**Background**

Tool rooms and regrinding shops sharpen milling cutters, reamers and taps in ones and twos. They need a universal tool and cutter grinder: a floor-standing machine, fed by hand, that one operator can reset for a new tool in minutes. It should also grind small cylinders and flats.

**Goals**

- Hold tools up to 230 mm in diameter, 600 mm long and 25 kg between centres, and grind 420 mm in one stroke.
- Adjust the wheel by at least 200 mm towards the work and 200 mm in height, readable to 0.02 mm.
- Swing the table 50° each way. Turn the wheel all round and tilt it 12° each way. Turn the workhead all round and tilt it 15° each way.
- Keep a cup wheel and a straight wheel ready without remounting.
- Run 150 mm wheels at 20 m/s or more and 100 mm wheels at 25 m/s or more, but none above 35 m/s.
- Turn round work under power at 350 to 500 rpm.
- Grind straight within 0.01 mm over 300 mm, to Ra 0.8.
- Need no more than 40 N at any hand control.

**Constraints**

- Existing tooling must fit: T-slots of 14 mm in the table, Morse 3 wheel arbors, wheels with a bore of 31.75 mm, and work held in a 7:24 taper size 50 or in Morse 5.
- Floor space, with everything that slides at the ends of its travel: 2.2 m wide, 1.6 m deep.
- Mass: at most 1,100 kg.
- Supply: 400 V three-phase, 16 A socket. Electrics to IEC 60204-1.
- Mostly dry grinding in abrasive dust, one shift a day.
- 200 machines a year, at a factory cost of at most 16,000 euros.

---

**What the work asks for**

A 230 mm cutter and a 150 mm wheel touch with their axes 115 + 75 = 190 mm apart. For thin work the wheel must come right up to the line of centres. I design the table for 30 kg and take 100 N as the worst grinding force. Strength is then easy; stiffness and smooth motion decide the sizes.

**Which part moves which way**

1. *The table moves only lengthwise; the wheel makes the cross and vertical moves.* Stacking the table on a cross saddle would put one more sliding joint under the work. Here its ways sit directly on the base.

2. *The cross slide runs through a tunnel under the table's bed.* A slide kept behind the bed has 590 mm of base; after 200 mm of travel only 390 mm would still bear. Through the tunnel, 750 mm of way bears at both ends of the 230 mm travel, and the feed handwheel comes out at the front. The price is that this handwheel travels with the slide.

3. *The base is one hollow iron casting* with 16 mm walls and 13 mm ribs, which keeps the mass down. It stands on three feet, so an uneven floor can't twist it. The electrical cabinet hangs on its rear wall, under the slide's overhang, and takes no extra floor.

**A table that one hand can stroke**

4. *Twenty 16 mm balls run in hardened vee races.* Tables, workholding and work weigh about 240 kg (estimate). Plain ways at a friction of 0.1 would drag with 235 N, or 235 × 40/50 = 188 N at the crank. That fails the 40 N limit.

5. *A sprung roller holds the table down.* With the table swung to 60°, 300 N at its end pulls with 112 N m about the rear ball row. The tables, about 160 kg centred some 60 mm ahead of that row, resist with about 94 N m (estimate). The spring gives 37 N/mm × 6 mm = 222 N; the lever makes that 222 × 75/25 = 666 N, and at 110 mm from the row it adds 73 N m.

6. *A wire rope on a drum drives it.* A rack would bring backlash at every reversal and a long cut gear to pay for. The rope's pitch diameter of 80 gives 251 mm a turn. Pulling the knob engages planetary gears of (24 + 84)/24 = 4.5:1 for slow strokes.

**Feeding in hundredths**

7. *Cross feed:* a Tr24x2 screw and a dial of 200 divisions give 0.01 mm each. *Lift:* a 4:20 worm and a Tr24x5 screw give 1 mm a turn, or 0.005 mm a division. Digital readouts would add cost. Housing, dial and handwheel are the same at all three feed ends.

8. *The column is 120 mm in diameter, guided over 324 mm at every height.* At the top the spindle stands 501 mm above the guide. As a tube of 120 x 90, the column bends there by 100 × 501³/(3 × 110,000 × 6.96 million) = 0.0055 mm. A solid 80 mm column would bend 0.019 mm. An adjustable wedge in a 60° vee stops it turning.

**Two wheels on one spindle**

9. *The spindle has a Morse 3 socket at each end*, so both wheels stay mounted. With the spindle pointing at the table, turning the head by 180° changes them. With it along the table, both already face the work; a half turn there would put the axis 2 × 90 = 180 mm farther back. Four 7008 precision bearings carry it.

10. *A two-speed motor and a 137:63 belt* give 3,044 and 6,089 rpm: 23.9 m/s at a 150 mm wheel, 31.9 m/s at a 100 mm one. An inverter would add cost for speeds that nobody asked for. A key switch locks the high speed.

11. *The head tilts in a cradle of 190 mm radius.* Trunnions would need a bearing in front of the head, where the work passes. The cradle supports the head from below over 214 x 210 mm.

**A workhead that tilts with its motor**

12. *The work spindle has the size 50 taper at one end and Morse 5 at the other.* Its body tilts on a trunnion that crosses the spindle's axis.

13. *The motor is carried on the trunnion.* With the motor on the fixed bracket, 20° of tilt would move the spindle's pulley 132 × sin 20° = 45 mm up or down and set it askew to the motor's. A 45:150 belt gives 420 rpm.

**Dust, oil and current**

14. Felt wipers, skirts, bellows and labyrinth caps keep grit out. One pull of a hand pump feeds eight oiling points.

15. Control runs at 24 V, with every contact on the live side of the coils, so an earth fault can't switch a motor on. It shorts the transformer, whose breaker sits on the 400 V side; whether that trips has still to be worked out. The wheel's contactor drops whenever the speed or reversing switch passes zero.

**Making it**

- *Base, tables, slide, column, heads:* sand-cast grey iron. 200 a year pays for patterns but not for permanent moulds. This asks for draft of 1 in 50, rounded cores and 3 mm of stock on most machined faces. The large castings are stress-relieved first.
- *Spindles:* 42CrMo4, turned, nitrided and ground.
- *Races:* 100Cr6, hardened and ground.
- *Screws, shafts, bolts:* mostly C45, turned from bar.
- *Feed nuts and worm wheel:* bronze.
- *Belt covers and table end covers:* cast aluminium.
- *Cabinet, hoods, panels:* laser-cut sheet, folded or rolled where needed.
- *Bought:* motors, bearings, belts, handwheels, lamp, pump, switchgear.

**Putting it together**

1. Set the base on its feet. Push the cross slide in from behind; fit brake, nut post, feed screw and handwheel.
2. Lower sleeve and column; fit lift screw, nut and worm shaft.
3. Add swivel plate, cradle and head, then the preassembled spindle cartridge, motor, belt, wheels and hoods.
4. Fit rope drum, gears, races, balls and roller. Lower the table and tension the rope.
5. Fit dogs, swivel table, workhead and tailstocks.
6. Mount cabinet, wiring, oil lines and button box. Test earth and insulation, then close the panels.

**Check against the brief**

The hood switches asked for under wheel speeds, the wider screw head under 25 kg and the lighter oil pump under hand force are not yet in the model below. It can't be released without them.

- *Tool size:* met. Centres stand 130 mm above the table, for 260 mm; 723 mm fits between them with the workhead off and both tailstock feet fully on the table.
- *25 kg:* met by the table, which is designed for 30 kg, but not yet shown at the sprung centre. Half the tool's weight, 123 N, pushes the sprung centre back with up to 123 × tan 30° = 71 N, against about 50 N of spring. So a brass M6 screw clamps the quill from above. Pressing with 400 N, it adds 2 × 0.1 × 400 = 80 N at a friction of 0.1. That takes about 0.2 × 400 × 6 = 480 N mm, or 480/14 = 34 N at the rim of its head. With the grinding force on top of the weight, though, the push grows to (123 + 100) × tan 30° = 129 N, against 50 + 80 = 130 N. That leaves no margin for a guessed friction, so the screw needs a wider head, to press harder by hand, before release. It is one more thing to tighten at each set-up.
- *Stroke:* met, 480 mm. The wheel stands 195 mm from the middle, so work ground over 420 mm sits towards that end of the table, with the tailstock's foot some 14 mm over its edge.
- *Wheel adjustment:* met, 230 mm towards the work and 230 mm in height. The axis reaches from 50 to 280 mm behind the centres.
- *Reading:* met, 0.01 and 0.005 mm.
- *Table swing:* met, ±60°, once the wheel is raised and drawn back and the workhead and right tailstock are moved inwards.
- *Wheel turn and tilt:* met, half a turn each way and ±15°. The full turn needs the slide at its rear end.
- *Workhead:* met, half a turn each way, 25° and 20° of tilt. Beyond 15° of tilt its drive can meet the base's bolts or the table, and beyond 90° of swivel its cable must be led round by hand.
- *Two wheels ready:* met, one at each end of the spindle.
- *Wheel speeds:* the limit is missed. The two minimums are met, the higher one only while both wheels on the spindle are 100 mm or less. The 35 m/s limit holds for a 100 mm wheel, even idling at 34 m/s. A 150 mm wheel at high speed would reach 48 m/s; only the withdrawn key prevents that. This is the weakest point. The high speed must also depend on a switch at each wheel that closes only when a hood too small for more than 100 mm sits over it. The two small hoods, the places of the switches and a cable from the head down to the cabinet have still to be worked out.
- *Work speed:* met, 420 rpm.
- *Straightness and finish:* to be tested.
- *Hand force:* missed at the oil pump, met at the stroke stops. Tightening one takes 6 N m, which on a fixed lever of 70 mm would need 86 N. So its nut has a cross hole for a loose steel lever, 8 mm thick and 250 mm long, which is packed with the machine. Gripped 0.2 m out, it needs 6/0.2 = 30 N; pulled out after use, it clears the other stop and the table's crank. The feeds are estimated, to be tested. Table, for 40 N of drag: 40 × 40/50 = 32 N. Cross feed, for 600 N at 20% efficiency: 11 N. Lift, for 1,400 N at 30%: 8 N. The oil pump moves 8,000 mm³ in 25 mm, so its piston has 320 mm² and takes 96 N at 3 bar; it must get a lever or a thinner piston. The forces at the other clamp knobs have still to be worked out.
- *Tooling fits:* met for slots, tapers and wheel bores. A wheel arbor must have a through hole for its M8 draw screw. Do the buyer's arbors have one, or can they be drilled?
- *Floor:* met, 1.93 x 1.42 m.
- *Mass:* met, 940 kg.
- *Supply:* met, about 3.5 A. *IEC 60204-1:* to be tested.
- *Dust and one shift a day:* sealing and wear to be tested.
- *Cost:* not costed; castings, machining, bought parts and assembly must be priced against the 16,000 euros before release. Hand feeds with engraved dials, the rope drive, the shared feed ends and the two-speed motor serve it.

design.py (build123d, millimetres) builds the pieces and their assembly, and ends with product, the parts list, where each made piece names the folder of its shop programs. Its other words: bodies: what moves as one, the first standing still; joins: how the copies of a body hold; joints: a tree, each at 0 in the pose drawn; stops: copies that meet at the end of a range; loops: pins that close a linkage; couples: gears, screws, belts and cables; followers: pushed along until they touch; springs: their two ends; cables: drawn only; order: each copy with the way it comes from, and how far; show: about six seconds of the product at work; along: threaded on before the wire is fixed; planet: wheels on a carrier; slings: cloth or cord fast to two bodies; in_place: wound, tied or threaded where it sits; limbs: a latch, tab or flap that bends as part of its piece; yearly: how many are made in a year; spec: the ratings, loads, sizes and flows of such a product; turn: leaves its place by turning; drives: what moves each axis; tools: tool points with their payload; harnesses: wires and cables with their ends, holds and runs, cut to length. Part 1 of 10:

FILE: design.py
"""Universal tool and cutter grinder, 250 mm swing, fed by hand."""
import math

from build123d import *


# Castings: draft 1 in 50, inner radius of a room's plan, of its floor and of bosses, ribs and thin walls, stock on machined faces and on those that are gated; radius of a 20 mm bearing seat, k5
DRAFT, BAY_R, FILLET, COVE, RIB, CAST_STOCK, GATE_STOCK = 0.02, 10, 6, 3, 13, 3, 5
K5 = 10.006

# Base, in machine coordinates: x = 0 is its middle, y = 0 its front face, z = 0 the floor
FRONT_W, FRONT_D = 680, 230
REAR_W, BASE_D = 516, 820
BED_L, BED_Z = 944, (815, 958)
BED_SLOTS, BED_SLOT_END, BED_SLOT = (882, 933), -338, (11, 18, 6, 13)  # throat, head, lip, depth
DECK_Z = 695
WALL, CEILING_Z, PAD_Z, SOLE_T, SOLE_W = 16, 675, 672, 25, 40
TUNNEL_W, TUNNEL_TOP = 500, 840
RECESS_W, RECESS_H, RECESS_DEPTH = 440, 478, 6
GUTTER_Y, GUTTER_Z = 922, (593, 625)
FEET, FOOT_D = [(-308, 117), (308, 117), (0, 788)], 50
FOOT_SEAT, FOOT_SCREW_L = 5, 50  # the screws raise the base by up to 22
FOOT_POCKET = (110, 115, 62)  # width, top, depth
PANEL_SIZE, PANEL_AT = (400, 325), (472, 338)
PANEL_HOLES = [(u, v) for u in (-190, 190) for v in (-152, 152)]
PANEL_OPENING = [(middle - size / 2 + 25, middle + size / 2 - 25) for middle, size in zip(PANEL_AT, PANEL_SIZE)]
PEG_X, PEG_Z = 279, 550
WAY_X, WAY_W, WAY_Z, VEE_H = 205, 50, 705, 20  # flat way on the right
VEE_WAY = [(WAY_W / 2, WAY_Z - 1), (VEE_H + 1, WAY_Z - 1), (3, WAY_Z + VEE_H - 3)]  # half of its section
LOCK_AT = (133, 724)  # y, z of the wing screw
SPARE_HOLE_AT = (120, 783)  # M8 above it
ANVIL_AT, ANVIL_D, ANVIL_PRESS, ANVIL_Z = (239.9, LOCK_AT[0]), 18, 0.036, (CEILING_Z, 702, 731)  # 0.1 behind the skirt; its foot, the start of its flat, and its top
BRAKE_AT, BRAKE_X, BRAKE_RECESS = (732, 649), WAY_X, (12, 120)  # the recess in the knob: diameter and floor
BRAKE_PIN_D, BRAKE_SEAT, BRAKE_TIP, BRAKE_THREAD = 18, (4, 12, 1), 5, (26, 54)  # the seat's hole and mouth, and its height over the screw's axis
BRAKE_ENTRY = (650, 20)  # y and diameter of the way into the slide's T-slot, beyond the stroke

# Oil: pump on the right side, manifold under the deck
PUMP_AT = (110, 606)
PUMP_HOLES, PUMP_ROD, PUMP_STROKE = [(-49, -56), (-49, 61)], (42, 4), 25
MANIFOLD_AT, MANIFOLD_T, MANIFOLD_H, MANIFOLD_INLET = (40, 260), 16, 30, 62
MANIFOLD_HOLES, MANIFOLD_PORTS = (-45, 45), [-35 + 10 * k for k in range(8)]
MANIFOLD_PAD = [(middle - half, middle + half) for middle, half in zip(MANIFOLD_AT, (56, 14))]
OIL_HOLES = [(-WAY_X, 120), (-WAY_X, 600), (WAY_X, 120), (WAY_X, 440)]  # up through the ways
OIL_SEAT_D, OIL_SEAT_Z, OIL_GROOVE_DEPTH, OIL_GROOVE_W, OIL_GROOVE_D = 18, 677, 1.5, 4, 160
LIFT_OIL, LIFT_DRIP = (44, 300), (28, 90)  # radius and angle about the lift screw
WIPER_T, WIPER_H, WIPER_HOLES = 3, 29, [(-17, 21), (17, 21)]

# Table, in machine coordinates
TABLE_L, TABLE_FOOT_L, TABLE_W, TABLE_Z = 1060, 1046, 240, (960, 1026)
TABLE_STROKE = 480
TABLE_POCKETS = [(-505, -420), (-368, -208), (-186, -35), (35, 186), (208, 350), (365, 505)]  # between its ribs
TABLE_POCKET_Y, TABLE_POCKET_Z = (63, 169), 996
CHANNEL_Y, CHANNEL_Z = (62, 168), 920
BALL_D, BALL_Z = 16, 959
BALL_X = [-315 + 70 * k for k in range(10)]
RACE_Y, RACE_W, RACE_H, RACE_GAP, RACE_SEAT = (36, 196), 28, 18.25, 2.75, 5.5
RACE_APEX = RACE_H + RACE_GAP - BALL_D / math.sqrt(2)
RACE_VEE = [(1.5, RACE_APEX - 1, 1), (1.5, RACE_APEX + 1.5), (10, RACE_APEX + 10)]  # half of the groove, with its grinding relief
BED_SEAT, TABLE_SEAT = BALL_Z - RACE_GAP - RACE_H, BALL_Z + RACE_GAP + RACE_H
BED_RACE_L, TABLE_RACE_L, RACE_LEAD_IN = 920, 1040, 1
BED_RACE_HOLES = [-440 + 220 * k for k in range(5)]
TABLE_RACE_HOLES = [-490 + 196 * k for k in range(6)]
CAGE_STOPS, CAGE_STOP = [(s * 466, y + 11.5) for s in (-1, 1) for y in RACE_Y], (4, 32, BALL_Z + 2)  # pins beyond the bed's races: diameter, length and top
RACE_WIPER, RACE_WIPER_HOLES = (50, (23.5, 46)), [(-19, 34), (19, 34)]  # its width, and its edges over the bed race's seat
OILER_D, OILER_X, OILER_Z, RACE_OIL_D = 6, 140, 992, 4  # the front race is oiled from the table's top, the rear one from its back
END_STOP_Y, END_STOP, END_GROOVE_Z, BUFFER = 220, (10, 24, 967), 969, (24, 12, 8)  # a pin in the bed meets a buffer at each end of a groove under the table
BUFFER_X = TABLE_STROKE / 2 + 2 + END_STOP[0] / 2
COVER_L, COVER_W, COVER_H, COVER_Z, COVER_FLANGE = 195, 234, 46, 985, 8
COVER_HOLES = [(-80, 14), (80, 14)]
ANCHOR_X, ANCHOR_Z = 152, 15  # from the cover's inner lower edge
ANCHOR_HOLES, ANCHOR_PAD = [(0, -21), (0, 21)], ((ANCHOR_X - 20, ANCHOR_X + 20), 66)
TRAVERSE_AT = (280, 905)  # x, z
DRUM_D, DRUM_BORE, DRUM_SCREW_Z, ROPE_D, ROPE_Y = 77, 18, 33, 3, 7
ROPE_Z = TRAVERSE_AT[1] + (DRUM_D + ROPE_D) / 2
FERRULE_L, FERRULE_SCREW_X = 16, -29
ANCHOR_SIZE, EYE_X, EYE_BOLT, ROPE_CLIP_X, ROPE_CLIP_L, ROPE_PITCH = (36, 60, 72), -40, (10, 20, 12, 90), -92, 36, 8  # from the anchor's middle; the bolt's thread, eye, width and length
EYE_AT = (ROPE_PITCH / 2 - ROPE_Y, ROPE_Z - COVER_Z - ANCHOR_Z)
DOG_SLOT, DOG_Z = 344, 991
DOG_X, DOG_W, DOG_T, DOG_SCREW, DOG_THREAD = 55, 55, 28, (-15, -21), 20
DOG_LEVERS, DOG_LEVER_Z, DOG_LEVER_D = (-113, -50), 36, 8.5  # the nuts' cross holes, for a loose lever of 8 x 250
DOG_TIGHT = (0, -130)
STOP_W, STOP_T, STOP_Z, STOP_HOLES, STOP_RELIEF = 22, 22, (903, 976), (915, 935), 2

# Preload of the ball guides: a sprung lever in the bed's channel presses a roller with 670 N onto a bar under the table, 110 ahead of the rear balls
KEEP_BAR_L, KEEP_BAR_Y, KEEP_BAR_Z, KEEP_GROOVE = 520, (71, 89), (924, TABLE_Z[0]), (78, (930, 952))  # the groove's floor and flanks
KEEP_BAR_HOLES, KEEP_BAR_SEAT = [(x, 82) for x in (-197, -25, 25, 197)], 1012
ROLLER_D, ROLLER_SPACER = 19, 8  # a sealed 626 bearing
ROLLER_Z = KEEP_GROOVE[1][0] + ROLLER_D / 2
ROCKER_AT, ROCKER_X, ROCKER_Z, ROCKER_T, ROCKER_R, ROCKER_PIN_D = (25, 104.5, 935), (-34, 85), (-6.5, 12.5), 16, 4, 6  # its pivot, and its ends from there
ROCKER_ROLLER, ROCKER_SWING = (-ROCKER_AT[0], ROLLER_Z - ROCKER_AT[2]), (-4.8, 1.75)
ROCKER_FOOT_X, ROCKER_FOOT_W, ROCKER_FOOT_Z, ROCKER_FOOT_HOLES, ROCKER_PLAY = (-50, 105), 28, (-17, -9), [(-43, 0), (98, 0)], 0.4
ROCKER_PAD, ROCKER_PAD_Z = ((-31, 136), (85, 124)), ROCKER_AT[2] + ROCKER_FOOT_Z[0]  # milled into the channel's floor
ROCKER_SPRING, ROCKER_SPRING_X, ROCKER_SPRING_Z, ROCKER_SPRING_SEAT = dict(wire=2, outer=11, active_coils=6, free_length=30), 75, (-15, 9), 12  # 37 N/mm

# Table feed, outward from the bed's front: direct with the knob in, through a planetary set of 4.5 : 1 with it pulled
TRAVERSE_R, TRAVERSE_H, KNOB_Z = 52, 34, 58
DISC_D, DISC_Z, DISC_RECESS, DISC_FLOOR = 135, (36, 56), (23, 55), 46  # the handwheel
CRANK_R, CRANK_ANGLE = 50, 22
TRAVERSE_SPIGOT_D, TRAVERSE_SPIGOT_L, TRAVERSE_BOLTS_R, TRAVERSE_SEAT = 56, 70, 35, 6
TRAVERSE_BEARINGS, JOURNAL_D, JOURNAL_END = (-60, -24), 15, 82
GEAR_MODULE, SUN_TEETH, PLANET_TEETH, GEAR_W, GEAR_BACKLASH = 1, 24, 30, 10, 0.06
PLANET_SEATS = [(3.008, -8), (3.008, 0), (3.985, 0), (3.985, GEAR_W + 0.2), (7, GEAR_W + 0.2)]  # ground: 6 n6 in the carrier, 8 e7 in the bush
RING_TEETH, PLANET_R = SUN_TEETH + 2 * PLANET_TEETH, GEAR_MODULE * (SUN_TEETH + PLANET_TEETH) / 2
RING_D, RING_Z, CARRIER_Z, GEAR_Z, SUN_SLEEVE_D, SUN_END = 96, (22, 33), (2.1, 22.4), 22.5, 21, 46
SUN_PRESS, SUN_BORE = 0.045, JOURNAL_D + 0.03  # pressing closes the bore by 0.03, and leaves 0.04 of play on the journal
GEAR_FELT, NIPPLE_Z = (88, RING_D - 0.2, 3.2), 17  # bore, outside and free thickness
CLUTCH_ROD_D, CLUTCH_PINS, CLUTCH_PULL, CLUTCH_SLOT, CLUTCH_NOTCH = 8, (-5.5, 64), 10, 4.2, 7
CLUTCH_PIN, CLUTCH_PIN_SEAT = (4, 30, 0.63), 3.98  # solid dowels, pressed into reamed holes
KNOB_DOGS = (8, 4.5)  # width and height

# Swivel table
TOP_L, TOP_W, TOP_Z, SLOT_Y = 940, 135, 1080, 162.5
RIM_L, RIM_W, RIM_Z, GUTTER_FLOOR = 1000, 205, (1036, 1067), 1061
SLOT_W, SLOT_HEAD_W, SLOT_LIP, SLOT_DEPTH = 14, 24, 14, 23  # T-slot 14
SLOT_WELLS, SLOT_WELL_W = [(6 - RIM_L / 2, -TOP_L / 2), (TOP_L / 2, RIM_L / 2 - 6)], 36
SWIVEL_R, SWIVEL_BOLT_ANGLE, SWIVEL_ENTRY, SWIVEL_RANGE = 144, 25, 132, 60
PIVOT_D, PIVOT_JOURNAL_D, PIVOT_Z = 30, 25, (-30, 20)
PIVOT_SEATS = [(PIVOT_D + 0.04, PIVOT_Z[0], -1), (PIVOT_JOURNAL_D - 0.03, 1, PIVOT_Z[1])]  # ground: s6 in the table, f7 in the swivel table
SWIVEL_SCALE, SWIVEL_TICKS, POINTER_R = (152.5, 159.5), 61, 156.5
SWIVEL_LUG, POINTER_LINE = (156, -SLOT_Y - 4), (0.9, (-POINTER_R - 1, 0.6 - POINTER_R))
SWIVEL_SOLE = [(TOP_L / 2, 75, 6), (TOP_L / 2, -75, 6), (74, -75, 6), (74, -SWIVEL_R - 6, 6), (9, -SWIVEL_R - 6, 4), (5, -POINTER_R, 2)]  # half of it, with the pointer
SWIVEL_POCKETS = [(-360, -215), (-200, -50), (50, 200), (215, 330), (345, 450)]  # between its ribs
SWIVEL_POCKET_W, SWIVEL_POCKET_Z = 104, 1043
TAPER_X, TAPER_Z, PIN_KNOB_Z, PIN_THROW = -394, 1046, 1007, 3
TAPER_ROOM, TAPER_NUT_SLOT, TAPER_PIN_D, TAPER_PIN_SLOT = (30, 124, 7.5), -11, 16, -2
PIN_KNOB_D, PIN_KNOB_END = 14, 8.5 - SLOT_Y
PIN_KEEPER_Y, TAPER_KEEPER_Y, KEEPER_GROOVE = 100, -69, 6.2
TEE_W, TEE_HEAD_W, TEE_LIP, TEE_DEPTH, TEE_ENTRY = 11, 19, 7, 15, 25  # the slots of all M10 clamp bolts
BOLT_HEAD_D, BOLT_HEAD_H, BOLT_FLATS, BOLT_NECK = 24, 7.5, 18, (10.5, 0.5)
BOLT_THREADS = {"dog": (28, 53), "swivel": (35, 60), "head": (18, 40), "tilt": (30, 50)}  # from under the head to the tip

# Cross slide and column, in machine coordinates
SLIDE_W, SLIDE_Y, SLIDE_Z = 480, (-35, 980), (735, 835)
SLIDE_STEP_Y, SLIDE_TAIL_Y, SLIDE_TOP, SLIDE_PAD = 440, 830, 852, 856
SLIDE_BEVELS, SLIDE_WINDOW = (22, 18, 3), ((250, 470), (749, 772))
SLIDE_WAY_Y, GALLERY_Z = (20, 930), (745, 812)
SLIDE_VEE = [(VEE_H + 1, WAY_Z - 1), (2, WAY_Z + VEE_H - 2), (2, WAY_Z + VEE_H + 1)]  # half of the groove, with its relief
CROSS_RANGE = (-180, 50)
CROSS_AT, CROSS_NUT_Y, CROSS_LEAD, CROSS_THREAD = (-125, 770), 180, 2, (-430, -48)  # Tr24x2
POST_AT, POST_D, POST_BOLTS_R, POST_FLANGE, POST_OIL_Z, NUT_D = (CROSS_AT[0], CROSS_NUT_Y), 60, 40, 14, 30, 36
POST_PAD = [(middle - 54, middle + 54) for middle in POST_AT]
SKIRT_Y, SKIRT_Z, SKIRT_T = (330, 980), (704, 748), 2
SKIRT_TONGUE, LOCK_PIN_L = (65, 730), FRONT_W / 2 - 22 - SLIDE_W / 2 - SKIRT_T  # the tongue's front end and top, in the tunnel
SKIRT_HOLES = [(y, 741) for y in (423, 611, 777, 943)]
COLUMN_Y, COLUMN_D, COLUMN_Z, COLUMN_BOLTS_R = 590, 120, (487, 1084), (42, 48)
COLUMN_L = COLUMN_Z[1] - COLUMN_Z[0]
COLUMN_BOSS_D, COLUMN_BOSS_Z, SLEEVE_D, SLEEVE_Z, SLEEVE_BOLTS_R, NECK_D = 200, 770, 156, (560, 872), 89, 144
COLUMN_KEY_Z, COLUMN_KEY_W, COLUMN_KEY_T, COLUMN_KEY_SEAT, COLUMN_KEY_GAP = 616, 16, 9, 68, 0.5  # under the deck, in reach from the left panel; the gap is for taking up wear
COLUMN_KEY_REACH, COLUMN_KEY_HOLES, COLUMN_KEY_JACKS, COLUMN_KEY_HEAD = (17, 42), (-32, 32), (-43, 43), 3
COLUMN_KEYWAY, KEYWAY_FLOOR, KEYWAY_FLANK = 53.5, 6.5, math.tan(math.radians(30))  # a vee of 60 degrees
KEYWAY_END, COLUMN_KEY_TIP = COLUMN_KEY_Z - COLUMN_Z[0] + 190, COLUMN_KEYWAY + 0.8 - COLUMN_KEY_SEAT - COLUMN_KEY_GAP
COLUMN_OIL, COLUMN_OIL_D, COLUMN_OIL_Z = (SLEEVE_BOLTS_R, 330), 3, -4  # radius and angle of its port, the hole in the sleeve, and the ring groove's height from the sleeve's seat
COLUMN_RISER_D, COLUMN_RISER_Z = 7, 800  # the oil hole is drilled from both sides
LIFT_RANGE = (-157, 73)
WORM_AT = (715, 800)  # y, z
WORM_MODULE, WORM_STARTS, WORM_D, WORM_L, WORM_TEETH, WORM_WHEEL_W, WORM_BACKLASH = 3, 4, 36.5, 44, 20, 24, 0.3
WORM_BORE, WORM_PIN_Z, WORM_HUB_END = 20.03, WORM_L / 2 + 9, WORM_L / 2 + 16
WORM_LEAD_ANGLE, WORM_CENTRES = math.asin(WORM_MODULE * WORM_STARTS / WORM_D), 50
WORM_LEAD, WORM_WHEEL_D = math.pi * WORM_D * math.tan(WORM_LEAD_ANGLE), WORM_MODULE * WORM_TEETH / math.cos(WORM_LEAD_ANGLE)
PRESSURE = math.radians(20)
WORM_FLANK = math.tan(PRESSURE) / math.cos(WORM_LEAD_ANGLE)
LIFT_AT = (130, WORM_AT[0] - WORM_CENTRES)
LIFT_LEAD, FEED_D = 5, 24  # Tr24x5
LIFT_BOSS_D, LIFT_BOSS_Z, LIFT_SPIGOT_D, LIFT_BOLTS_R, LIFT_FLANGE = 110, 824, 70, 42, 6
LIFT_ARM_T, LIFT_ARM_END = 30, (LIFT_AT[0], LIFT_AT[1] - COLUMN_Y)
LIFT_NUT_D, LIFT_NUT_FLANGE, LIFT_NUT_L, LIFT_NUT_BOLTS_R = 38, 12, 46, 26
LIFT_NUT_PORT = (17.5, 39)  # the flat and the height of its oil port, above the arm
LIFT_NUT_Z = COLUMN_Z[0] - LIFT_ARM_T
LIFT_STOP_T, LIFT_KEY_L, LIFT_KEY_Z = 10, 28, 6
LIFT_END_Z = LIFT_NUT_Z - LIFT_NUT_FLANGE + LIFT_RANGE[0]
LIFT_THREAD = (LIFT_END_Z - WORM_AT[1], -32)
BELLOWS_D, CUFF_D, CUFF_STRETCH = (172, 212), 184, 0.4
SLIDE_GLANDS = [(-12, 780), (18, 796)]

# Handwheel stack, outward from the slide's face
FEED_BOSS_D, FEED_BOSS_H, FEED_SPIGOT_D, FEED_SPIGOT_L, FEED_BOLTS_R = 100, 18, 60, 25, 40
DIAL_D, DIAL_TICKS, DIAL_END, HUB_END, HUB_KEY_Z, SHAFT_END = 96, 200, 42, 78, 60, 92  # a division is 0.01 of cross feed, or 0.005 of lift
DIAL_BORE, DIAL_SPRING_Z, DIAL_TICK_DEPTH = 25, 20.5, 0.07
HANDWHEEL_D, HANDWHEEL_RIM, HANDWHEEL_RIM_Z = 204, 24, 86
TICK_D, TICK_DEPTH, TICK_L = 1.5, 0.15, (4, 7)  # on a rim the ticks are shallow flutes
LINE_W, LINE_DEPTH = 1.1, 0.2  # ticks on the table are as wide as the portal mill's finest cutter

# Wheelhead, from the column's axis at the swivel face
HEAD_Z, HEAD_RING_D, HEAD_BOLT_R, HEAD_NUT_Z = 1116, 210, 75, 20
HEAD_ENTRY, HEAD_CUTTER_WAY = 125, 14.5  # the angle at which the bolts enter their ring slot from below; the cutter's way in from above is too small for their heads
CRADLE_W, CRADLE_D, CRADLE_Z, CRADLE_FOOT_D, CRADLE_WINDOW = 220, 210, (12, 99), 209, (52, 124, 58)  # the windows' inner end, width and top
HEAD_SPIGOT_D, HEAD_SPIGOT_H, TONGUE_W, TONGUE_H = 60, 10, 20, 6
HEAD_TICKS, POINTER_ARC, POINTER_Z, POINTER_T, POINTER_TICK = 180, 14, (0.5, 10), 1, (1, 7)
TILT_Z, TILT_R, TILT_RANGE, TILT_BOLT_Y, TILT_NUT_Z, TILT_TICKS = 256, 190, 15, 86, 98, (190.4, 197, 201)
TILT_SCALE_T, TILT_POINTER = 15, (16, 14)  # the scale stands out level with the pointer on the housing's front
TILT_STOP_D, TILT_STOP_L, TILT_STOP_R = 5, 36, TILT_R + (TEE_LIP + TEE_DEPTH) / 2
HOUSING_Y, HOUSING_LEFT, HOUSING_BARREL, SHELF_Y, SHELF_Z = (-120, 132), -97, (139, 258, 284), (-20, 182), 168  # the barrel's underside, eaves and top
HOUSING_FOOT = (HOUSING_Y[0] + 2, 50)  # y, z of its front's lower end, before the sole is shaped
NUT_POCKET_W, NUT_POCKET_Y, NUT_POCKET_TOP = 112, 68, 134
HOUSING_CORE = (130, (-6, 52), 104)  # x, y and floor
SHELF_LEDGE, BARREL_RELIEF = 10, (94, (-37, 50))  # cored between the cartridge's seats
FLAP_HOLES, FLAP_Z, FLAP_ROOT = [(-110, 131), (122, 131)], (86, 137), 121
SPINDLE_AT, SPINDLE_END = (-90, 196), 168
CARTRIDGE_D, CARTRIDGE_FIT, CARTRIDGE_END, CARTRIDGE_HOLES_R, CAP_HOLES_R, CAP_SEAT = 90, 89.97, 135, 51, 39.5, 8
CAP_SPIGOT, CAP_GAP, GRINDING_RELIEF = 3, 0.6, 2  # the nose cap stands off the cartridge, so that its screws clamp the outer rings
SPINDLE_SEATS = [(HOUSING_LEFT + CAP_SPIGOT, HOUSING_LEFT + CAP_SPIGOT + 30), (CARTRIDGE_END - CAP_SPIGOT - 30, CARTRIDGE_END - CAP_SPIGOT)]  # a pair of 7008 on each
SPINDLE_SEAT_D, SPINDLE_THREAD, SPINDLE_COLLARS, PULLEY_BORE, PULLEY_SEAT_D, PULLEY_SHOULDER = 40.01, (-109, -96.5), (37, 48), 35, 34.98, -118
SPACER_D, SPACER_LAND = (SPINDLE_SEAT_D + 0.015, 48), 12  # the spacer is centred on the ground seats, which run on under its ends
MORSE_3, MORSE_5, ISO_50 = (23.825, 0.0502, 85), (44.399, 0.0526, 141), (69.85, 7 / 24, 102)  # gauge diameter, taper and the socket's depth
MORSE_3_BORE = 20  # the taper runs out in it
TANG_ROOM = (37, 154)  # the Morse 5 taper runs out in it; it takes the tang of a DIN 228 B shank, which goes 149.5 in
WHEEL_X, WHEEL_BORE, WHEEL_WEB, FLANGE_T, FLANGE_D = 195, 31.75, 13, 11.5, 56
FLANGE_RIM = (63, 5)  # diameter and thickness at the wheel: the recess is as wide as the cutter that reaches past the arbor's nose
BLOTTER_D, BLOTTER_T = (33, 65), 0.5
FLANGE_RECESS, FLANGE_RECESS_DEPTH = (32.4, 48.4), 1.6  # both flanges bear on the same outer ring, 7 wide, and are 9.9 thick or more at the bore: ANSI B7.1 for wheels of 150
FLANGE_TONGUE = (9.8, 3.8, 3.5)  # its tip from the axis, its width, and its start behind the bearing face
ARBOR_SHANK, ARBOR_SEAT, ARBOR_SEAT_D, ARBOR_THREAD, WHEEL_NUT_D, WHEEL_NUT_Z = (-81, 5), (WHEEL_X - BLOTTER_T - SPINDLE_END, 37.5), WHEEL_BORE - 0.08, (40.5, 60.5), 24, (0.5, 8)
DRAW_SEAT, DRAW_RELIEF = 37.5, (10, -15)  # the draw screw's seat in the arbor; the wider hole behind it, and its end
ARBOR_FLATS, EJECTOR_D, EJECTOR_L, EJECTOR_THREAD = (27, (ARBOR_SHANK[1], 14.5)), 16, 8, 11.5
WHEEL_MOTOR_AT = (-117, 100, 273)  # the shaft's shoulder
WHEEL_BELT_X, WHEEL_PULLEYS = -142, (63, 137)  # datum diameters on spindle and motor
MOTOR_PLATE_Y, MOTOR_PLATE_T, MOTOR_PLATE_PAD, TENSION_AT = (20, 180), 12, (-82, 48), (-17, 14)
MOTOR_PLATE_HOLES = [(x, y) for x in (-95, 76) for y in (38, 162)]
MOTOR_SHIFT = (-10, 5)  # forward to change the belt, back to tension it
BELT_COVER_WALL = 4
WHEEL_COVER = dict(rim=-120, depth=50, back=2, radii=(57, 82), holes=[(52, -16), (52, 16)], opening=40)  # the holes from the spindle, toward the motor and across
HOODS = {"left": (102, (-246, -186), 27), "right": (90, (186, 222), 43)}  # radius, x, length of the lips
HOOD_T, HOOD_FLARE, HOOD_ROD_D, HOOD_ROD_UP, HOOD_ARM_L, HOOD_ARM_T = 3, 15, 14, 14, 55, 10
HOOD_CLAMP_SIZE, HOOD_CLAMP_SLIT, HOOD_SCREW_Z = (32, 24, 22), 1.5, 14
HOOD_CORNER = 4  # of the lips, on the open side
HOOD_ARM_ANGLES = {"left": 55, "right": 40}
LAMP_AT, LAMP_LUG_T, LAMP_FOOT_T = (5, 215, 160), 14, 6
LAMP_HOLES = [(u, v) for u in (-24, 24) for v in (-12, 12)]
LAMP_ELBOW, LAMP_KNEE, LAMP_WRIST = (0, 258), (-8, 298), (-234, 383)  # y, z from the lamp's foot
LAMP_MOUTH, LAMP_TILT = (-100, -77), 20  # from the wrist
LAMP_JOINT_W, LENS_R, LENS_CUP = 30, 24, [(10, 9), (10, 11), (3, 21)]

# Motors: IEC foot sizes, body diameter, length behind the shoulder, cowl length, terminal box (length, width, top, middle), its gland and the pitch of its studs
WHEEL_MOTOR = dict(H=80, A=125, B=100, C=50, K=10, D=19, E=40, key=6, foot=10, body=156, length=245, cowl=78, box=(84, 84, 129, -60), gland=(-60, -42, 178), studs=20)
WORK_MOTOR = dict(H=63, A=100, B=80, C=40, K=7, D=11, E=23, key=4, foot=7, body=116, length=200, cowl=52, box=(66, 74, 100, -73), gland=(-61, 37, 137), studs=14)

# Workhead and tailstocks, from the T-slot's middle on the table's surface
CENTRE_AT = (107.5, 130)  # y, z of the line of centres
WORKHEAD_X, TAILSTOCK_X = -358, (5, 228)
WORK_BASE_L, WORK_BASE_H, WORK_BOLT_X, WORK_CLIP_X = 132, 30, 60, 52
WORK_RING_D, WORK_RING_Z, WORK_RELIEF_H, TENON_H = 94, (38, 50), 5, 7
BRACKET_W, BRACKET_TOP, BRACKET_NOSE, BRACKET_WEB, BRACKET_FACE = 110, 59, 44, 15.5, 37.5
WORK_RING_BORE, WORK_SPIGOTS, WORK_SPIGOT_H, WORK_SWIVEL_SEAT = 80, (40, 50), 6, (22, 46)
WORK_WASHER_Z, SLOT_NUT = WORK_BASE_H - 2.5, (22, 8, 13.6, 16)  # sunk, so that the tilted drive swivels over the bolts; DIN 508: head, its height, neck, whole height
WORK_TILT, WORK_TILT_R, WORK_TILT_BOLTS = (-25, 20), 40, (50, 130)  # the Morse end up and down; radius and angles of the clamp screws
WORK_TILT_TICKS, WORK_TILT_INDEX = range(-30, 31, 2), (1.6, (52, 66), 0.3)  # the line on the body: width, ends and depth
CARRIER_Y, CARRIER_TOP, CARRIER_R, CARRIER_EYE = (6.5, BRACKET_WEB - 0.5), 88, 67, 27  # the motor carrier's flange, its shelf, and its radii below and above the tilt axis
CARRIER_BAR, CARRIER_WINDOW, CARRIER_HOLES_R, CARRIER_PIN = ((-75, -49), (53, 85)), 76, 16, (6, 20)  # the bar that takes the motor plate's pivots
WORK_BODY_L, WORK_BODY_SIDE, WORK_HOLES_R = 170, CENTRE_AT[0] - BRACKET_FACE, 62.5
WORK_BODY_H, WORK_BODY_R = (-80, 70), 55
WORK_BODY_BEVEL = (55, 17)  # its lower front edge, from the spindle's axis: it clears ring and base for 25 degrees of tilt each way
WORK_SPINDLE_X, WORK_FLUTE_D = (-130, 167), 10
WORK_SEATS, WORK_SEAT_D, WORK_BODY_BORE, WORK_SEAL_D, DRAWBAR_BORE = [(-82, -62), (35, 55)], 70.014, 100, 109, 27  # a 7014 on each seat
WORK_THREADS, WORK_PULLEY_BORE, WORK_RELIEF = {70: (82.5, 104), 64: (144.5, WORK_SPINDLE_X[1])}, 65, 4.5
NOSE_NUT_L, NOSE_NUT_SLOTS = 24, dict(radius=42, count=4, size=(5, 7), along=(14, 24), start=45)
INDEX_X, INDEX_PAD, INDEX_DRAG = 72, 85, 77
INDEX_GAUGE = -28  # where the pin's cone is as wide as a notch
INDEX_RING_X, INDEX_BORE, INDEX_KEY_X, INDEX_SLOTS = (55, 82), 70.05, 66, dict(radius=52, count=24, size=(8, 6), along=(66, 78))
PIVOT_AT, PIVOT_TILT, PIVOT_RISE, PIVOT_LUG, PIVOT_BORE, WORK_PLATE_T = (-58.5, 65), 8, 38, (55.1, 65), 10.2, 11
PLATE_EAR, PLATE_EAR_SLOT = ((60, 80), (16, 52)), 12
JACK_AT, JACK_TIP, JACK_THREAD, JACK_HEAD = (-45, 47), 3, (0, 25.5), (28, 33)  # on the motor plate
WORK_MOTOR_XY = (102, -3)  # the shaft's shoulder on its plate
WORK_BELT_X, WORK_PULLEYS = 132, (150, 45)  # datum diameters on spindle and motor
WORK_COVER = dict(rim=117, depth=49, back=5, radii=(84, 38), holes=[(108, -23), (108, 23)], opening=87)
TAIL_FOOT_X, TAIL_FOOT_H, TAIL_ARM_X, TAIL_BLEND, TAIL_SEAT_D, BARREL_D, CENTRE_D, CENTRE_FIT = (-22, 61), 38, 20, 4, 26, 49, 18, 17.97
LEFT_BARREL, RIGHT_BARREL, CENTRE_TIPS = (-25, 65), (-14, 108), (86, -48)
CENTRE_CAP_X, CENTRE_CAP_BORE, CENTRE_SCREW_X = (-110, -92), 10, 40
QUILL_END, QUILL_BORE, QUILL_NOTCH, QUILL_CAP_THREAD, QUILL_CAP_L = 88, 13, -0.5, 20, 11
QUILL_SPRING, QUILL_SPRING_X = dict(wire=1.6, outer=12, active_coils=14, free_length=58), (70, 116)
QUILL_CLAMP_X, QUILL_CLAMP_L = 30, 19  # the screw on top of the barrel, and its length under the head
LEVER_AT, LEVER_SWING, LEVER_T, LEVER_LUG_W, LEVER_PIN_D = (58, 98), 19.5, 8, 24, 5  # x, z of the quill lever's pin
CLIP_Z, CLIP_T = 12, 5
WORK_TENONS, TAIL_TENONS = (-36, 36), (-15, 54)

# Electrics
CABINET_W, CABINET_H, CABINET_D, CABINET_Z, DOOR_D, SHEET = 500, 394, 104, 383, 18, 1.5
CABINET_RIM, DOOR_SEAL = (16, 13.5), (10, 21, 6)  # the rim's width and upstand; the seal's edges from outside, and its thickness
CORNER_GAP, BEND_RELIEF = 0.2, 2.5  # between folded sides, which are welded; the relief is in thicknesses
DOOR_FACE = CABINET_D + 1 + DOOR_D
CABINET_HOLES = [(u, v) for u in (-180, 180) for v in (-160, 160)]
CABINET_PORT, CABINET_PORT_X = (144, 40, 165), 74  # width, height and level of the cable way in the base, and its middle
CABINET_GLAND, GLAND_HOLE, GLAND_THREAD, GLAND_H = (-200, 18), 16.2, 8, 24  # the supply cord comes up behind the switches
CABINET_ENTRIES = {cable: (CABINET_PORT_X + 36 * (k - 1.5), CABINET_PORT[2]) for k, cable in enumerate(("lamp", "wheel motor", "socket", "buttons"))}  # a gland for each
SWITCH_Y, SWITCH_Z = 872, (487, 381, 275)
SWITCH_HOLES = [(u, v) for u in (-24, 24) for v in (-24, 24)]
SWITCH_W, SWITCH_BASE, SWITCH_STAGE, SWITCH_STAGES = 58, 22, 10.2, {"Main": 2, "Speed": 5, "Reversing": 4}  # two contacts a stage
SWITCH_CLAMP_X = (SWITCH_W / 2 - 4.5, SWITCH_W / 2 - 1.5)
PLATE_SIZE, PLATE_SPACER, PLATE_T = (440, 345), 6, 2
PLATE_FACE = SHEET + PLATE_SPACER + PLATE_T
RAIL_AT, RAIL_L, RAIL_H, RAIL_END, CLAMP_Z = ((35, 102), (42.5, -58)), (240, 340), 7.5, 10, 15  # the terminals' rail and the starters'; from a rail's end to its screw
RAIL_HOLES = [[(x + s * (length / 2 - RAIL_END), y) for s in (-1, 1)] for (x, y), length in zip(RAIL_AT, RAIL_L)]
RAIL_DEVICES = {"Main breaker": (53.4, 85, 69.5, 3), "Control breaker": (35.6, 85, 69.5, 2), "Contactor": (45, 58, 74.5, 5), "Overload relay": (45, 76, 70, 4), "Control transformer": (84, 90, 80, 5),
                "Rail terminal": (5.2, 47.7, 43.5, 1), "Earth terminal": (5.2, 47.7, 43.5, 1), "Rail end stop": (8, 44, 28, 0)}  # width, height, depth, clamps on each side
TERMINAL_COUNT, EARTH_TERMINALS, BRIDGED_TERMINALS, BRIDGE_SHAFT, DEVICE_GAP = 24, (12, 16, 24), ((1, 2), (3, 4, 5)), (3, 12), 0.05
RAIL_ROWS = (["Rail end stop", "Control transformer", *["Earth terminal" if k + 1 in EARTH_TERMINALS else "Rail terminal" for k in range(TERMINAL_COUNT)], "Rail end stop"],
             ["Rail end stop", "Main breaker", "Contactor", "Overload relay", "Overload relay", "Contactor", "Overload relay", "Control breaker", "Rail end stop"])
DUCT_W, DUCT_H, DUCT_T, DUCT_PITCH, DUCT_SLOT, DUCT_CATCH = 30, 40, 1.5, 12.5, 6.5, (0.5, 4, 5.5)  # the lid's catch: its depth, and its edges from the top
RISER_AT, RISER_L, DUCT_L, DUCT_Y = (-147.5, -25), 275, 350, (22.5, -134.5)  # an upright duct beside the switches joins the two level ones
DUCT_X = RISER_AT[0] + (DUCT_W + DUCT_L) / 2
LOOM_RISE = SWITCH_W / 2 + 15  # from a switch's axis to the loom that gathers the wires of one side
SWITCH_LOOMS = {(name, s): z - CABINET_Z + s * LOOM_RISE for name, z in zip(SWITCH_STAGES, SWITCH_Z) for s in (-1, 1) if (name, s) != ("Main", 1)}
EARTH_AT, EARTH_BAR_AT, EARTH_BAR_W, EARTH_BAR_HOLES, EARTH_WAYS = (200, 105), (-108, 83), 9, (-36, 36), [-20 + 10 * k for k in range(5)]
EARTH_NOTCH = ((EARTH_AT[0] - 20, CABINET_W / 2), (EARTH_AT[1] - 55, EARTH_AT[1] + 20))  # in the mounting plate
CABINET_STUD, DOOR_STUD, STUD_FLANGE = (222, EARTH_AT[1]), (-205, -140), 1  # the door's bond runs along its hinges
LUG_T, LUG_END = 0.8, (21.5, 0, 2.5)
HINGE_Z = (260, 506)
LATCH_X, LATCH_DEPTH = 212, DOOR_FACE - CABINET_D + SHEET
DOOR_SWITCH_AT, DOOR_SWITCH_W, DOOR_SWITCH_HOLES, DOOR_SWITCH_CLAMPS, DOOR_PLUNGER_Y = (-101, 80), 36, (-12, 12), [(-6, 14), (6, 14)], 25
BOX_SIZE, BOX_AT = (160, 200, 110), (100, 685)  # button box: y, z, x
BOX_BACK_T, BOX_BACK_D, BOX_PLAY, BOX_HOLES = 2, 20, 0.1, [(45, -75), (-45, 60)]
BOX_PORTS, BOX_WAY_D = {"buttons": (20, -45), "socket": (-20, -45)}, 32  # a gland in the back for each cable, and its way through the base's wall
BOX_SOCKET, BOX_STUD, BOX_TIE_Y, BOX_LOOM_Z = (20, 62), (45, 70), 5, 70  # the work motor's socket behind, the earth stud in the roof, the tie mount in front
SOCKET_Z, PLUG_L, SOCKET_PINS = (-14, 12), 68, 2.9  # M12 S-coded, IEC 61076-2-111: the socket's back and mouth, and the radius of its contacts
TIE_MOUNT = (25, 6)  # side and height
BOX_SCREWS, BOX_SCREW_DEPTH = (50, 70), 12  # two below and one behind
BUTTONS = [(u, v) for v in (0, -55) for u in (-32, 32)]  # start and stop of wheel and work
STOP_BUTTON, BUTTON_TRAVEL, STOP_TRAVEL = (68, 68), 4, 5  # on the box's front: up from its middle, and in from its face
KEY_SWITCH_AT = (20, 58)  # frees the high speed, for wheels up to 100 across
START_BLOCKS, STOP_BLOCKS = ((-10, 10), 14, 52), ((0,), 9, 47)  # x of the contact blocks, and their front and back behind the panel
BLOCK_CLAMP_Y = 14
TERMINAL_WALL, TERMINAL_LID, STUD_SEAT = 3, 14, 9  # of the motors' terminal boxes; the lugs lie so high over the floor

# Cables and hoses, and what holds them
OIL_TUBE_D, FITTING_MOUTH, OIL_FEED_L = 4, 16.7, 320
CABLE_D = {"supply": 9, "wheel motor": 9, "lamp": 8, "socket": 8, "buttons": 9, "work motor": 8, **dict.fromkeys(("thrust bearing", "column", "left rear way"), OIL_TUBE_D)}
CORE_SIZES = {"supply": 1.5, "wheel motor": 1, "lamp": 1, "socket": 1, "buttons": 0.75, "work motor": 1}  # mm2
FREE_LENGTHS = {"supply": (2200, 350), "wheel motor": (810, 300, 600, 205), "lamp": (790, 305, 600, 205), "socket": (272, 322, 190), "buttons": (268, 395, 170),
                "work motor": (135, 115, 122, 1150)}  # from hold to hold
JACKET_END, FERRULE_PROUD, WIRE_LEAD = 2, 0.7, 8  # a jacket goes so far past its gland; a ferrule's tube and the straight wire so far out of a clamp
JACKET_STUB = (GLAND_H + GLAND_THREAD) / 2 + JACKET_END
EARTH_LOOP = [(0, 21, 2), (2, 21, 17), (5, -6, 17)]  # from a motor's earth stud
MOTOR_ARCH, HEAD_BIGHT, LAMP_BIGHT_SHIFT = 260, [(-95, 865, 935), (-165, 905, 860), (-200, 830, 855), (-135, 785, 915)], (28, 12, 12)  # the slack lies behind the column
DECK_BENDS = {"buttons": [(-165, 140, 660), (-210, 80, 645)], "socket": [(-150, 225, 645), (-250, 130, 638)]}  # round the way's oil tube
BOX_LOOPS = {"buttons": [(-22, -50, 78), (-40, -88, 80), (-68, -65, 75)], "socket": [(22, -50, 80), (45, -85, 85), (66, -55, 85), (42, -5, 75), (42, 20, 64)]}  # in the button box
WORK_BIGHT = [(-405, 335, 1000), (-455, 325, 750), (-465, 320, 610), (-410, 320, 590), (-388, 320, 680)]
MAINS_PLUG_AT, CORD_LANE = (-330, 895, 31), 172  # the cord's cores run under the cabinet's roof
CORD_LOOP = [(-180, 895), (-110, 980), (-330, 1160), (-620, 1190), (-725, 1000), (-600, 845), (130, 845)]  # on the floor
DOOR_BOND_L, DOOR_BOND_BOW = 320, (175, 20, 95)
OIL_LINES = {"left rear way": (1, [370, [-10, 260, 590], [-190, 280, 630], "base clip 1", 100, "base clip 2", 200, [-WAY_X, 575, 610]]), "cross nut": (4, [270, [-50, 225, 590]]),
             "left front way": (0, [380, [-90, 170, 560]]), "right front way": (2, [320, [120, 190, 570]]),
             "column": (6, [600, [48, 285, 500], [60, 400, 430], [70, 530, 510], "sleeve clip 1", 102]),
             "thrust bearing": (5, [720, [70, 290, 470], [105, 450, 390], [95, 600, 480], "sleeve clip 1", 180]), "right rear way": (3, [330, [160, 320, 570]]),
             "lift nut": (7, [680, [80, 270, 450], [110, 370, 330], [130, 540, 470]])}  # in the order of the manifold's ports: the fitting, and the free lengths and bights on the way to it
P_CLIPS, P_CLIP_W, P_CLIP_T, P_CLIP_LINER = {4: (11, 3.2, 268), 8: (12.5, 4.7, 281), 9: (13, 5, 283)}, 12, 0.8, 1.5  # from cable to screw, the rubber's straight and its arc
P_CLIP_LEGS = 2 * P_CLIP_T + 0.2
SLEEVE_CLIPS = {"lamp": (123, -1, (655, 575)), "wheel motor": (157, 1, (655, 575)), "thrust bearing": (25, 1, (655,)), "column": (322, -1, (655,))}  # the screws' angle, their side of the cable, their heights
CEILING_CLIPS = {"socket": (-140, 1, (310, 460, 610)), "buttons": (-165, -1, (310, 460, 610)), "left rear way": (-WAY_X, -1, (370, 470))}  # the cable's x, its screws' side, their y
WALL_CLIP_Z, CLIP_THREAD, CLIP_BITE = 400, 10, 0.02
WORK_CLIP_Y, WORK_CLIP_ANGLES = 45, (40, -35)  # on the top of the workhead's body, and up from the level on the round shoulders of its back
BRACKET_GLAND, CABLE_BRACKET_T = (-52, 10), 2  # from the lamp's foot
CORD_CLIP_AT = (CABINET_GLAND[0] + P_CLIPS[CABLE_D["supply"]][0], 140)  # on the mounting plate
PLATE_NUTS = [*RAIL_HOLES[0], *RAIL_HOLES[1], *[(EARTH_BAR_AT[0], EARTH_BAR_AT[1] + y) for y in EARTH_BAR_HOLES], CORD_CLIP_AT]

# V-belt sections: top width, height, datum line under the top
XPZ, ZX = (9.7, 8, 2), (10, 6, 2)


# ---------------------------------------------------------------- features

ADD, CUT, KEEP = Mode.ADD, Mode.SUBTRACT, Mode.INTERSECT
WAYS = {"+x": (1, 0, 0), "-x": (-1, 0, 0), "+y": (0, 1, 0), "-y": (0, -1, 0), "+z": (0, 0, 1), "-z": (0, 0, -1)}
SIDES = (-1, 1)


def span(size):
    """From and to: given as a pair, or as one length about zero."""
    return tuple(sorted(size)) if isinstance(size, tuple) else (-size / 2, size / 2)

def about(middle, size):
    return middle - size / 2, middle + size / 2


def polar(radius, angle, centre=(0, 0)):
    return centre[0] + radius * math.cos(math.radians(angle)), centre[1] + radius * math.sin(math.radians(angle))


def ring(radius, count, start=0, centre=(0, 0)):
    return [polar(radius, start + 360 * k / count, centre) for k in range(count)]


def aim(x, y, z, way="+z", turn=0):
    """A place whose z points that way; on a level axis its x points up, before the turn."""
    return Plane((x, y, z), x_dir=(1, 0, 0) if way[1] == "z" else (0, 0, 1), z_dir=WAYS[way]).location * Rot(0, 0, turn)


def outline(points):
    """A polygon; a third number rounds that corner, or chamfers it if it is negative."""
    with BuildSketch(mode=Mode.PRIVATE) as sketch:
        Polygon(*[p[:2] for p in points], align=None)
        for u, v, size in (p for p in points if any(p[2:])):
            (fillet if size > 0 else chamfer)(sketch.vertices().sort_by_distance((u, v, 0))[0], abs(size))
    return sketch.sketch


def mirrored(half, middle=0):
    """The corners of a symmetric outline, from those of one half."""
    return [(middle + s * u, *rest) for s in (1, -1) for u, *rest in half[::s]]


def disc(d, at=(0, 0)):
    """A circle, or one at each of a list of places."""
    with BuildSketch(mode=Mode.PRIVATE) as sketch:
        with Locations(*(at if isinstance(at, list) else [at])):
            Circle(d / 2)
    return sketch.sketch


def oblong(u, v, radius=0):
    (u0, u1), (v0, v1) = span(u), span(v)
    return outline([(*p, radius) for p in ((u0, v0), (u1, v0), (u1, v1), (u0, v1))])


def hull(a, ra, b, rb):
    """Two circles and what lies between their common tangents."""
    heading = math.degrees(math.atan2(b[1] - a[1], b[0] - a[0]))
    flank = math.degrees(math.acos((ra - rb) / math.dist(a, b)))
    a1, a2, b1, b2 = (polar(r, heading + s * flank, c) for c, r in ((a, ra), (b, rb)) for s in SIDES)
    with BuildSketch(mode=Mode.PRIVATE) as sketch:
        with BuildLine():
            Line(a1, b1)
            ThreePointArc(b1, polar(rb, heading, b), b2)
            Line(b2, a2)
            ThreePointArc(a2, polar(ra, heading + 180, a), a1)
        make_face()
    return sketch.sketch


def across(axis, level):
    """Where a sketch lies: it is drawn in (y, z) for x, (x, z) for y and (x, y) for z."""
    return {"x": Plane.YZ.offset(level), "y": Plane.XZ.offset(-level), "z": Plane.XY.offset(level)}[axis].location


def prism(axis, sketch, along, mode=ADD):
    """Extrudes a sketch or polygon along an axis."""
    start, end = span(along)
    extrude(across(axis, start) * (outline(sketch) if isinstance(sketch, list) else sketch), amount=end - start, dir=WAYS["+" + axis], mode=mode)


def drafted(axis, sketch, start, end, draft=DRAFT, mode=ADD):
    """Extrudes a sketch from start to end, narrowing by the draft."""
    face, way = (across(axis, start) * sketch).face(), Vector(WAYS["+" + axis]) * math.copysign(1, end - start)
    extrude(face if face.normal_at().dot(way) > 0 else -face, amount=abs(end - start), taper=math.degrees(math.atan(draft)), mode=mode)


def moulded(axis, sketch, low, parting, high):
    """Narrows both ways from the parting."""
    for end in (low, high):
        drafted(axis, sketch, parting, end)


def crowned(u, low, parting, high):
    """An oblong whose sides at u lean in both ways from the parting."""
    return [(side - s * DRAFT * abs(v - parting), v) for s, side in zip(SIDES, span(u)) for v in (low, parting, high)[::s]]


def block(x, y, z, mode=ADD, radius=0):
    prism("z", oblong(x, y, radius), z, mode)


def cove(radius=COVE, x=9999, y=9999, z=9999):
    """Fillets the sharp inside corners of a casting, or those whose middles lie in a box."""
    sides, corners = {}, []
    for face in faces():
        for edge in face.edges():
            sides.setdefault(edge, []).append(face)
    for edge, pair in sides.items():
        if len(pair) == 2 and all(span(size)[0] <= at <= span(size)[1] for at, size in zip(edge @ 0.5, (x, y, z))):
            first, second = (face.normal_at(edge @ 0.5) for face in pair)
            if first.cross(second).dot(edge % 0.5) < -0.3:
                corners.append(edge)
    fillet(corners, radius)


def room(plan, along, axis="z"):
    """A cored room, rounded at both of its ends."""
    with BuildPart(mode=Mode.PRIVATE) as core:
        prism(axis, plan, along)
        fillet([edge for face in core.faces().filter_by(Plane(across(axis, 0))) for edge in face.edges()], FILLET)
    add(core.part, mode=CUT)


def cast_pocket(x, y, floor, mouth):
    """Open downward, with draft and a rounded floor."""
    with BuildPart(mode=Mode.PRIVATE) as sand:
        drafted("z", oblong(x, y, 2 * FILLET), floor, mouth, -2 * DRAFT)
        fillet(sand.faces().sort_by(Axis.Z)[-1].edges(), FILLET)
    add(sand.part, mode=CUT)


def rod(axis, d, along, at=(0, 0), mode=ADD):
    prism(axis, disc(d, at), along, mode)


def bore(axis, d, along, at=(0, 0)):
    rod(axis, d, along, at, CUT)


def hexagon(across_flats, along, mode=ADD):
    prism("z", ring(across_flats / math.sqrt(3), 6), along, mode)


def turned(profile, mode=ADD, place=Location(), arc=360):
    """Revolves a profile of (radius, z) about the z of a place."""
    section = Plane.XZ.location * (outline(profile) if isinstance(profile, list) else profile)
    revolve(place * section, Axis.Z.located(place), arc, mode=mode)


def notches(radius, count, size, along, arc=360, start=0, axis="z", at=(0, 0)):
    """Radial cuts of (depth both ways, width) round an axis: ticks, flutes, spanner slots."""
    with BuildSketch(mode=Mode.PRIVATE) as sketch:
        with Locations(at):
            with PolarLocations(radius, count, start, arc, endpoint=arc < 360):
                Rectangle(*size)
    prism(axis, sketch.sketch, along, CUT)


def ticks(d, count, edge, length, depth=TICK_DEPTH):
    """Engraved round a rim, from its edge."""
    bore("z", TICK_D, (edge, edge + length), ring((d + TICK_D) / 2 - depth, count))


def graduate(d, count, edge, way, depth=TICK_DEPTH):
    """Every fifth tick is long."""
    ticks(d, count, edge, way * TICK_L[0], depth)
    ticks(d, count // 5, edge, way * TICK_L[1], depth)


def toothed(count, flank):
    """A toothed outline from one flank's (radius, half angle), root to tip."""
    with BuildSketch(mode=Mode.PRIVATE) as sketch:
        with BuildLine():
            for k in range(count):
                middle, pitch = 360 * k / count, 360 / count
                rise, fall = ([polar(r, middle + s * a) for r, a in flank] for s in SIDES)
                Spline(*rise)
                ThreePointArc(rise[-1], polar(flank[-1][0], middle), fall[-1])
                Spline(*fall[::-1])
                ThreePointArc(fall[0], polar(flank[0][0], middle + pitch / 2), polar(flank[0][0], middle + pitch - flank[0][1]))
        make_face()
    return sketch.face()


def involute(module, teeth, backlash, inner=False, helix=0):
    """A gear's outline with a tooth on +x, or the opening of an internal gear."""
    pitch_r, pressure = module * teeth / 2 / math.cos(helix), math.atan(math.tan(PRESSURE) / math.cos(helix))

    def half_angle(r):
        roll = math.acos(min(pitch_r * math.cos(pressure) / r, 1))
        return math.degrees(math.pi / 2 / teeth - backlash / 2 / pitch_r + math.tan(pressure) - pressure - math.tan(roll) + roll)

    return toothed(teeth, [(r, half_angle(r)) for r in (pitch_r + module * (k + 0.25 * inner) for k in (-1.25, -0.6, -0.1, 0.45, 1))])


COARSE = {4: 0.7, 5: 0.8, 6: 1, 8: 1.25, 10: 1.5, 12: 1.75, 16: 2}
CORE = {4: 3.3, 5: 4.2, 6: 5, 8: 6.8, 10: 8.5, 12: 10.2, 16: 14}
CLEAR = {4: 4.5, 5: 5.5, 6: 6.6, 8: 9, 10: 11, 12: 13.5}
COUNTERBORE = {4: 8, 5: 9.5, 6: 11, 8: 14, 10: 17.5, 12: 20}
KEY_DEPTHS = {4: (2.5, 1.8), 5: (3, 2.3), 6: (3.5, 2.8)}  # DIN 6885: in the shaft, in the hub
CIRCLIPS = {15: (1, 14.3, 3.6, 2.2, 1.7, 3.4, 3.3), 20: (1.2, 19, 4, 2.6, 2, 4, 3.6)}  # DIN 471: thickness, groove, lug height, back, plier hole, lug width, gap


def tapped(axis, d, mouth, depth, at=(0, 0)):
    """A blind thread, with its core hole three pitches deeper; against the axis the depth is negative."""
    bore(axis, d, (mouth, mouth + depth), at)
    bore(axis, CORE[d], (mouth, mouth + depth + math.copysign(3 * COARSE[d], depth)), at)


def oil_port(seat, end, at=(0, 0)):
    """M6 for a fitting, and its core hole on upward."""
    bore("z", 6, (seat, seat + 8), at)
    bore("z", CORE[6], (seat, end), at)


def neck(d, along):
    """A relief for a threading tool or grinding wheel."""
    turned(oblong((d / 2, d), along), CUT)


def flats(width, along):
    """Two flats on a round piece, facing +y and -y."""
    for s in SIDES:
        block(2 * width, (s * width / 2, s * width), along, CUT)


def cone(taper, gauge, *levels, way=1):
    """(radius, z) of a machine taper at some levels; it widens along way, and has its gauge line at gauge."""
    return [((taper[0] + way * (z - gauge) * taper[1]) / 2, z) for z in levels]


def socket(taper, mouth):
    """A taper socket's profile, from a spindle's end inward."""
    way = math.copysign(1, mouth)
    return cone(taper, mouth, mouth, mouth - way * taper[2], way=way)


def solid(profile):
    """A profile of (radius, z), closed along the axis."""
    return [(0, profile[0][1]), *profile, (0, profile[-1][1])]


def circlip_groove(d, start):
    thickness, groove = CIRCLIPS[d][:2]
    turned(oblong((groove / 2, d / 2 + 1), (start, start + thickness + 0.1)), CUT)


def screw_holes(axis, d, far, seat, mouth, at):
    """Clearance holes from far to the head's seat, counterbored from there to the mouth."""
    bore(axis, CLEAR[d], (far, seat), at)
    bore(axis, COUNTERBORE[d], (seat, mouth), at)


def key_seat(d, width, length, z, side=1):
    prism("x", hull((0, z - (length - width) / 2), width / 2, (0, z + (length - width) / 2), width / 2), (side * (d / 2 - KEY_DEPTHS[width][0]), side * (d / 2 + 1)), CUT)


def keyed_bore(d, width, along):
    bore("z", d, along)
    block((0, d / 2 + KEY_DEPTHS[width][1]), width, along, CUT)


def tee(middle, face, way=-1, throat=TEE_W, head=TEE_HEAD_W, lip=TEE_LIP, depth=TEE_DEPTH):
    """A T-slot's section as (across, depth)."""
    half = [(throat / 2, -1), (throat / 2, lip), (head / 2, lip), (head / 2, depth)]
    return [(middle + u, face + way * v) for u, v in half + [(-u, v) for u, v in reversed(half)]]


def vee_groove(datum_d, section, z):
    width, height, above = section
    top, depth = datum_d / 2 + above, height + 2
    root = width / 2 - depth * math.tan(math.radians(18))
    turned([(top + 1, z - width / 2), (top + 1, z + width / 2), (top, z + width / 2), (top - depth, z + root), (top - depth, z - root), (top, z - width / 2)], CUT)


def pulley_casting(hub_r, hub, r, width):
    """Hub, web and rim, parted on z = 0."""
    def side(s, end):
        return [(0, end + s * CAST_STOCK), (hub_r - 0.5, end + s * CAST_STOCK), (hub_r + 0.5, 4 * s, 3), (r - 16.5, 4 * s, 3), (r - 15.5, s * (width / 2 + CAST_STOCK)), (r + CAST_STOCK - 0.5, s * (width / 2 + CAST_STOCK))]

    with BuildPart() as pulley:
        turned([*side(-1, hub[0]), (r + CAST_STOCK, 0), *reversed(side(1, hub[1]))])
    return pulley.part
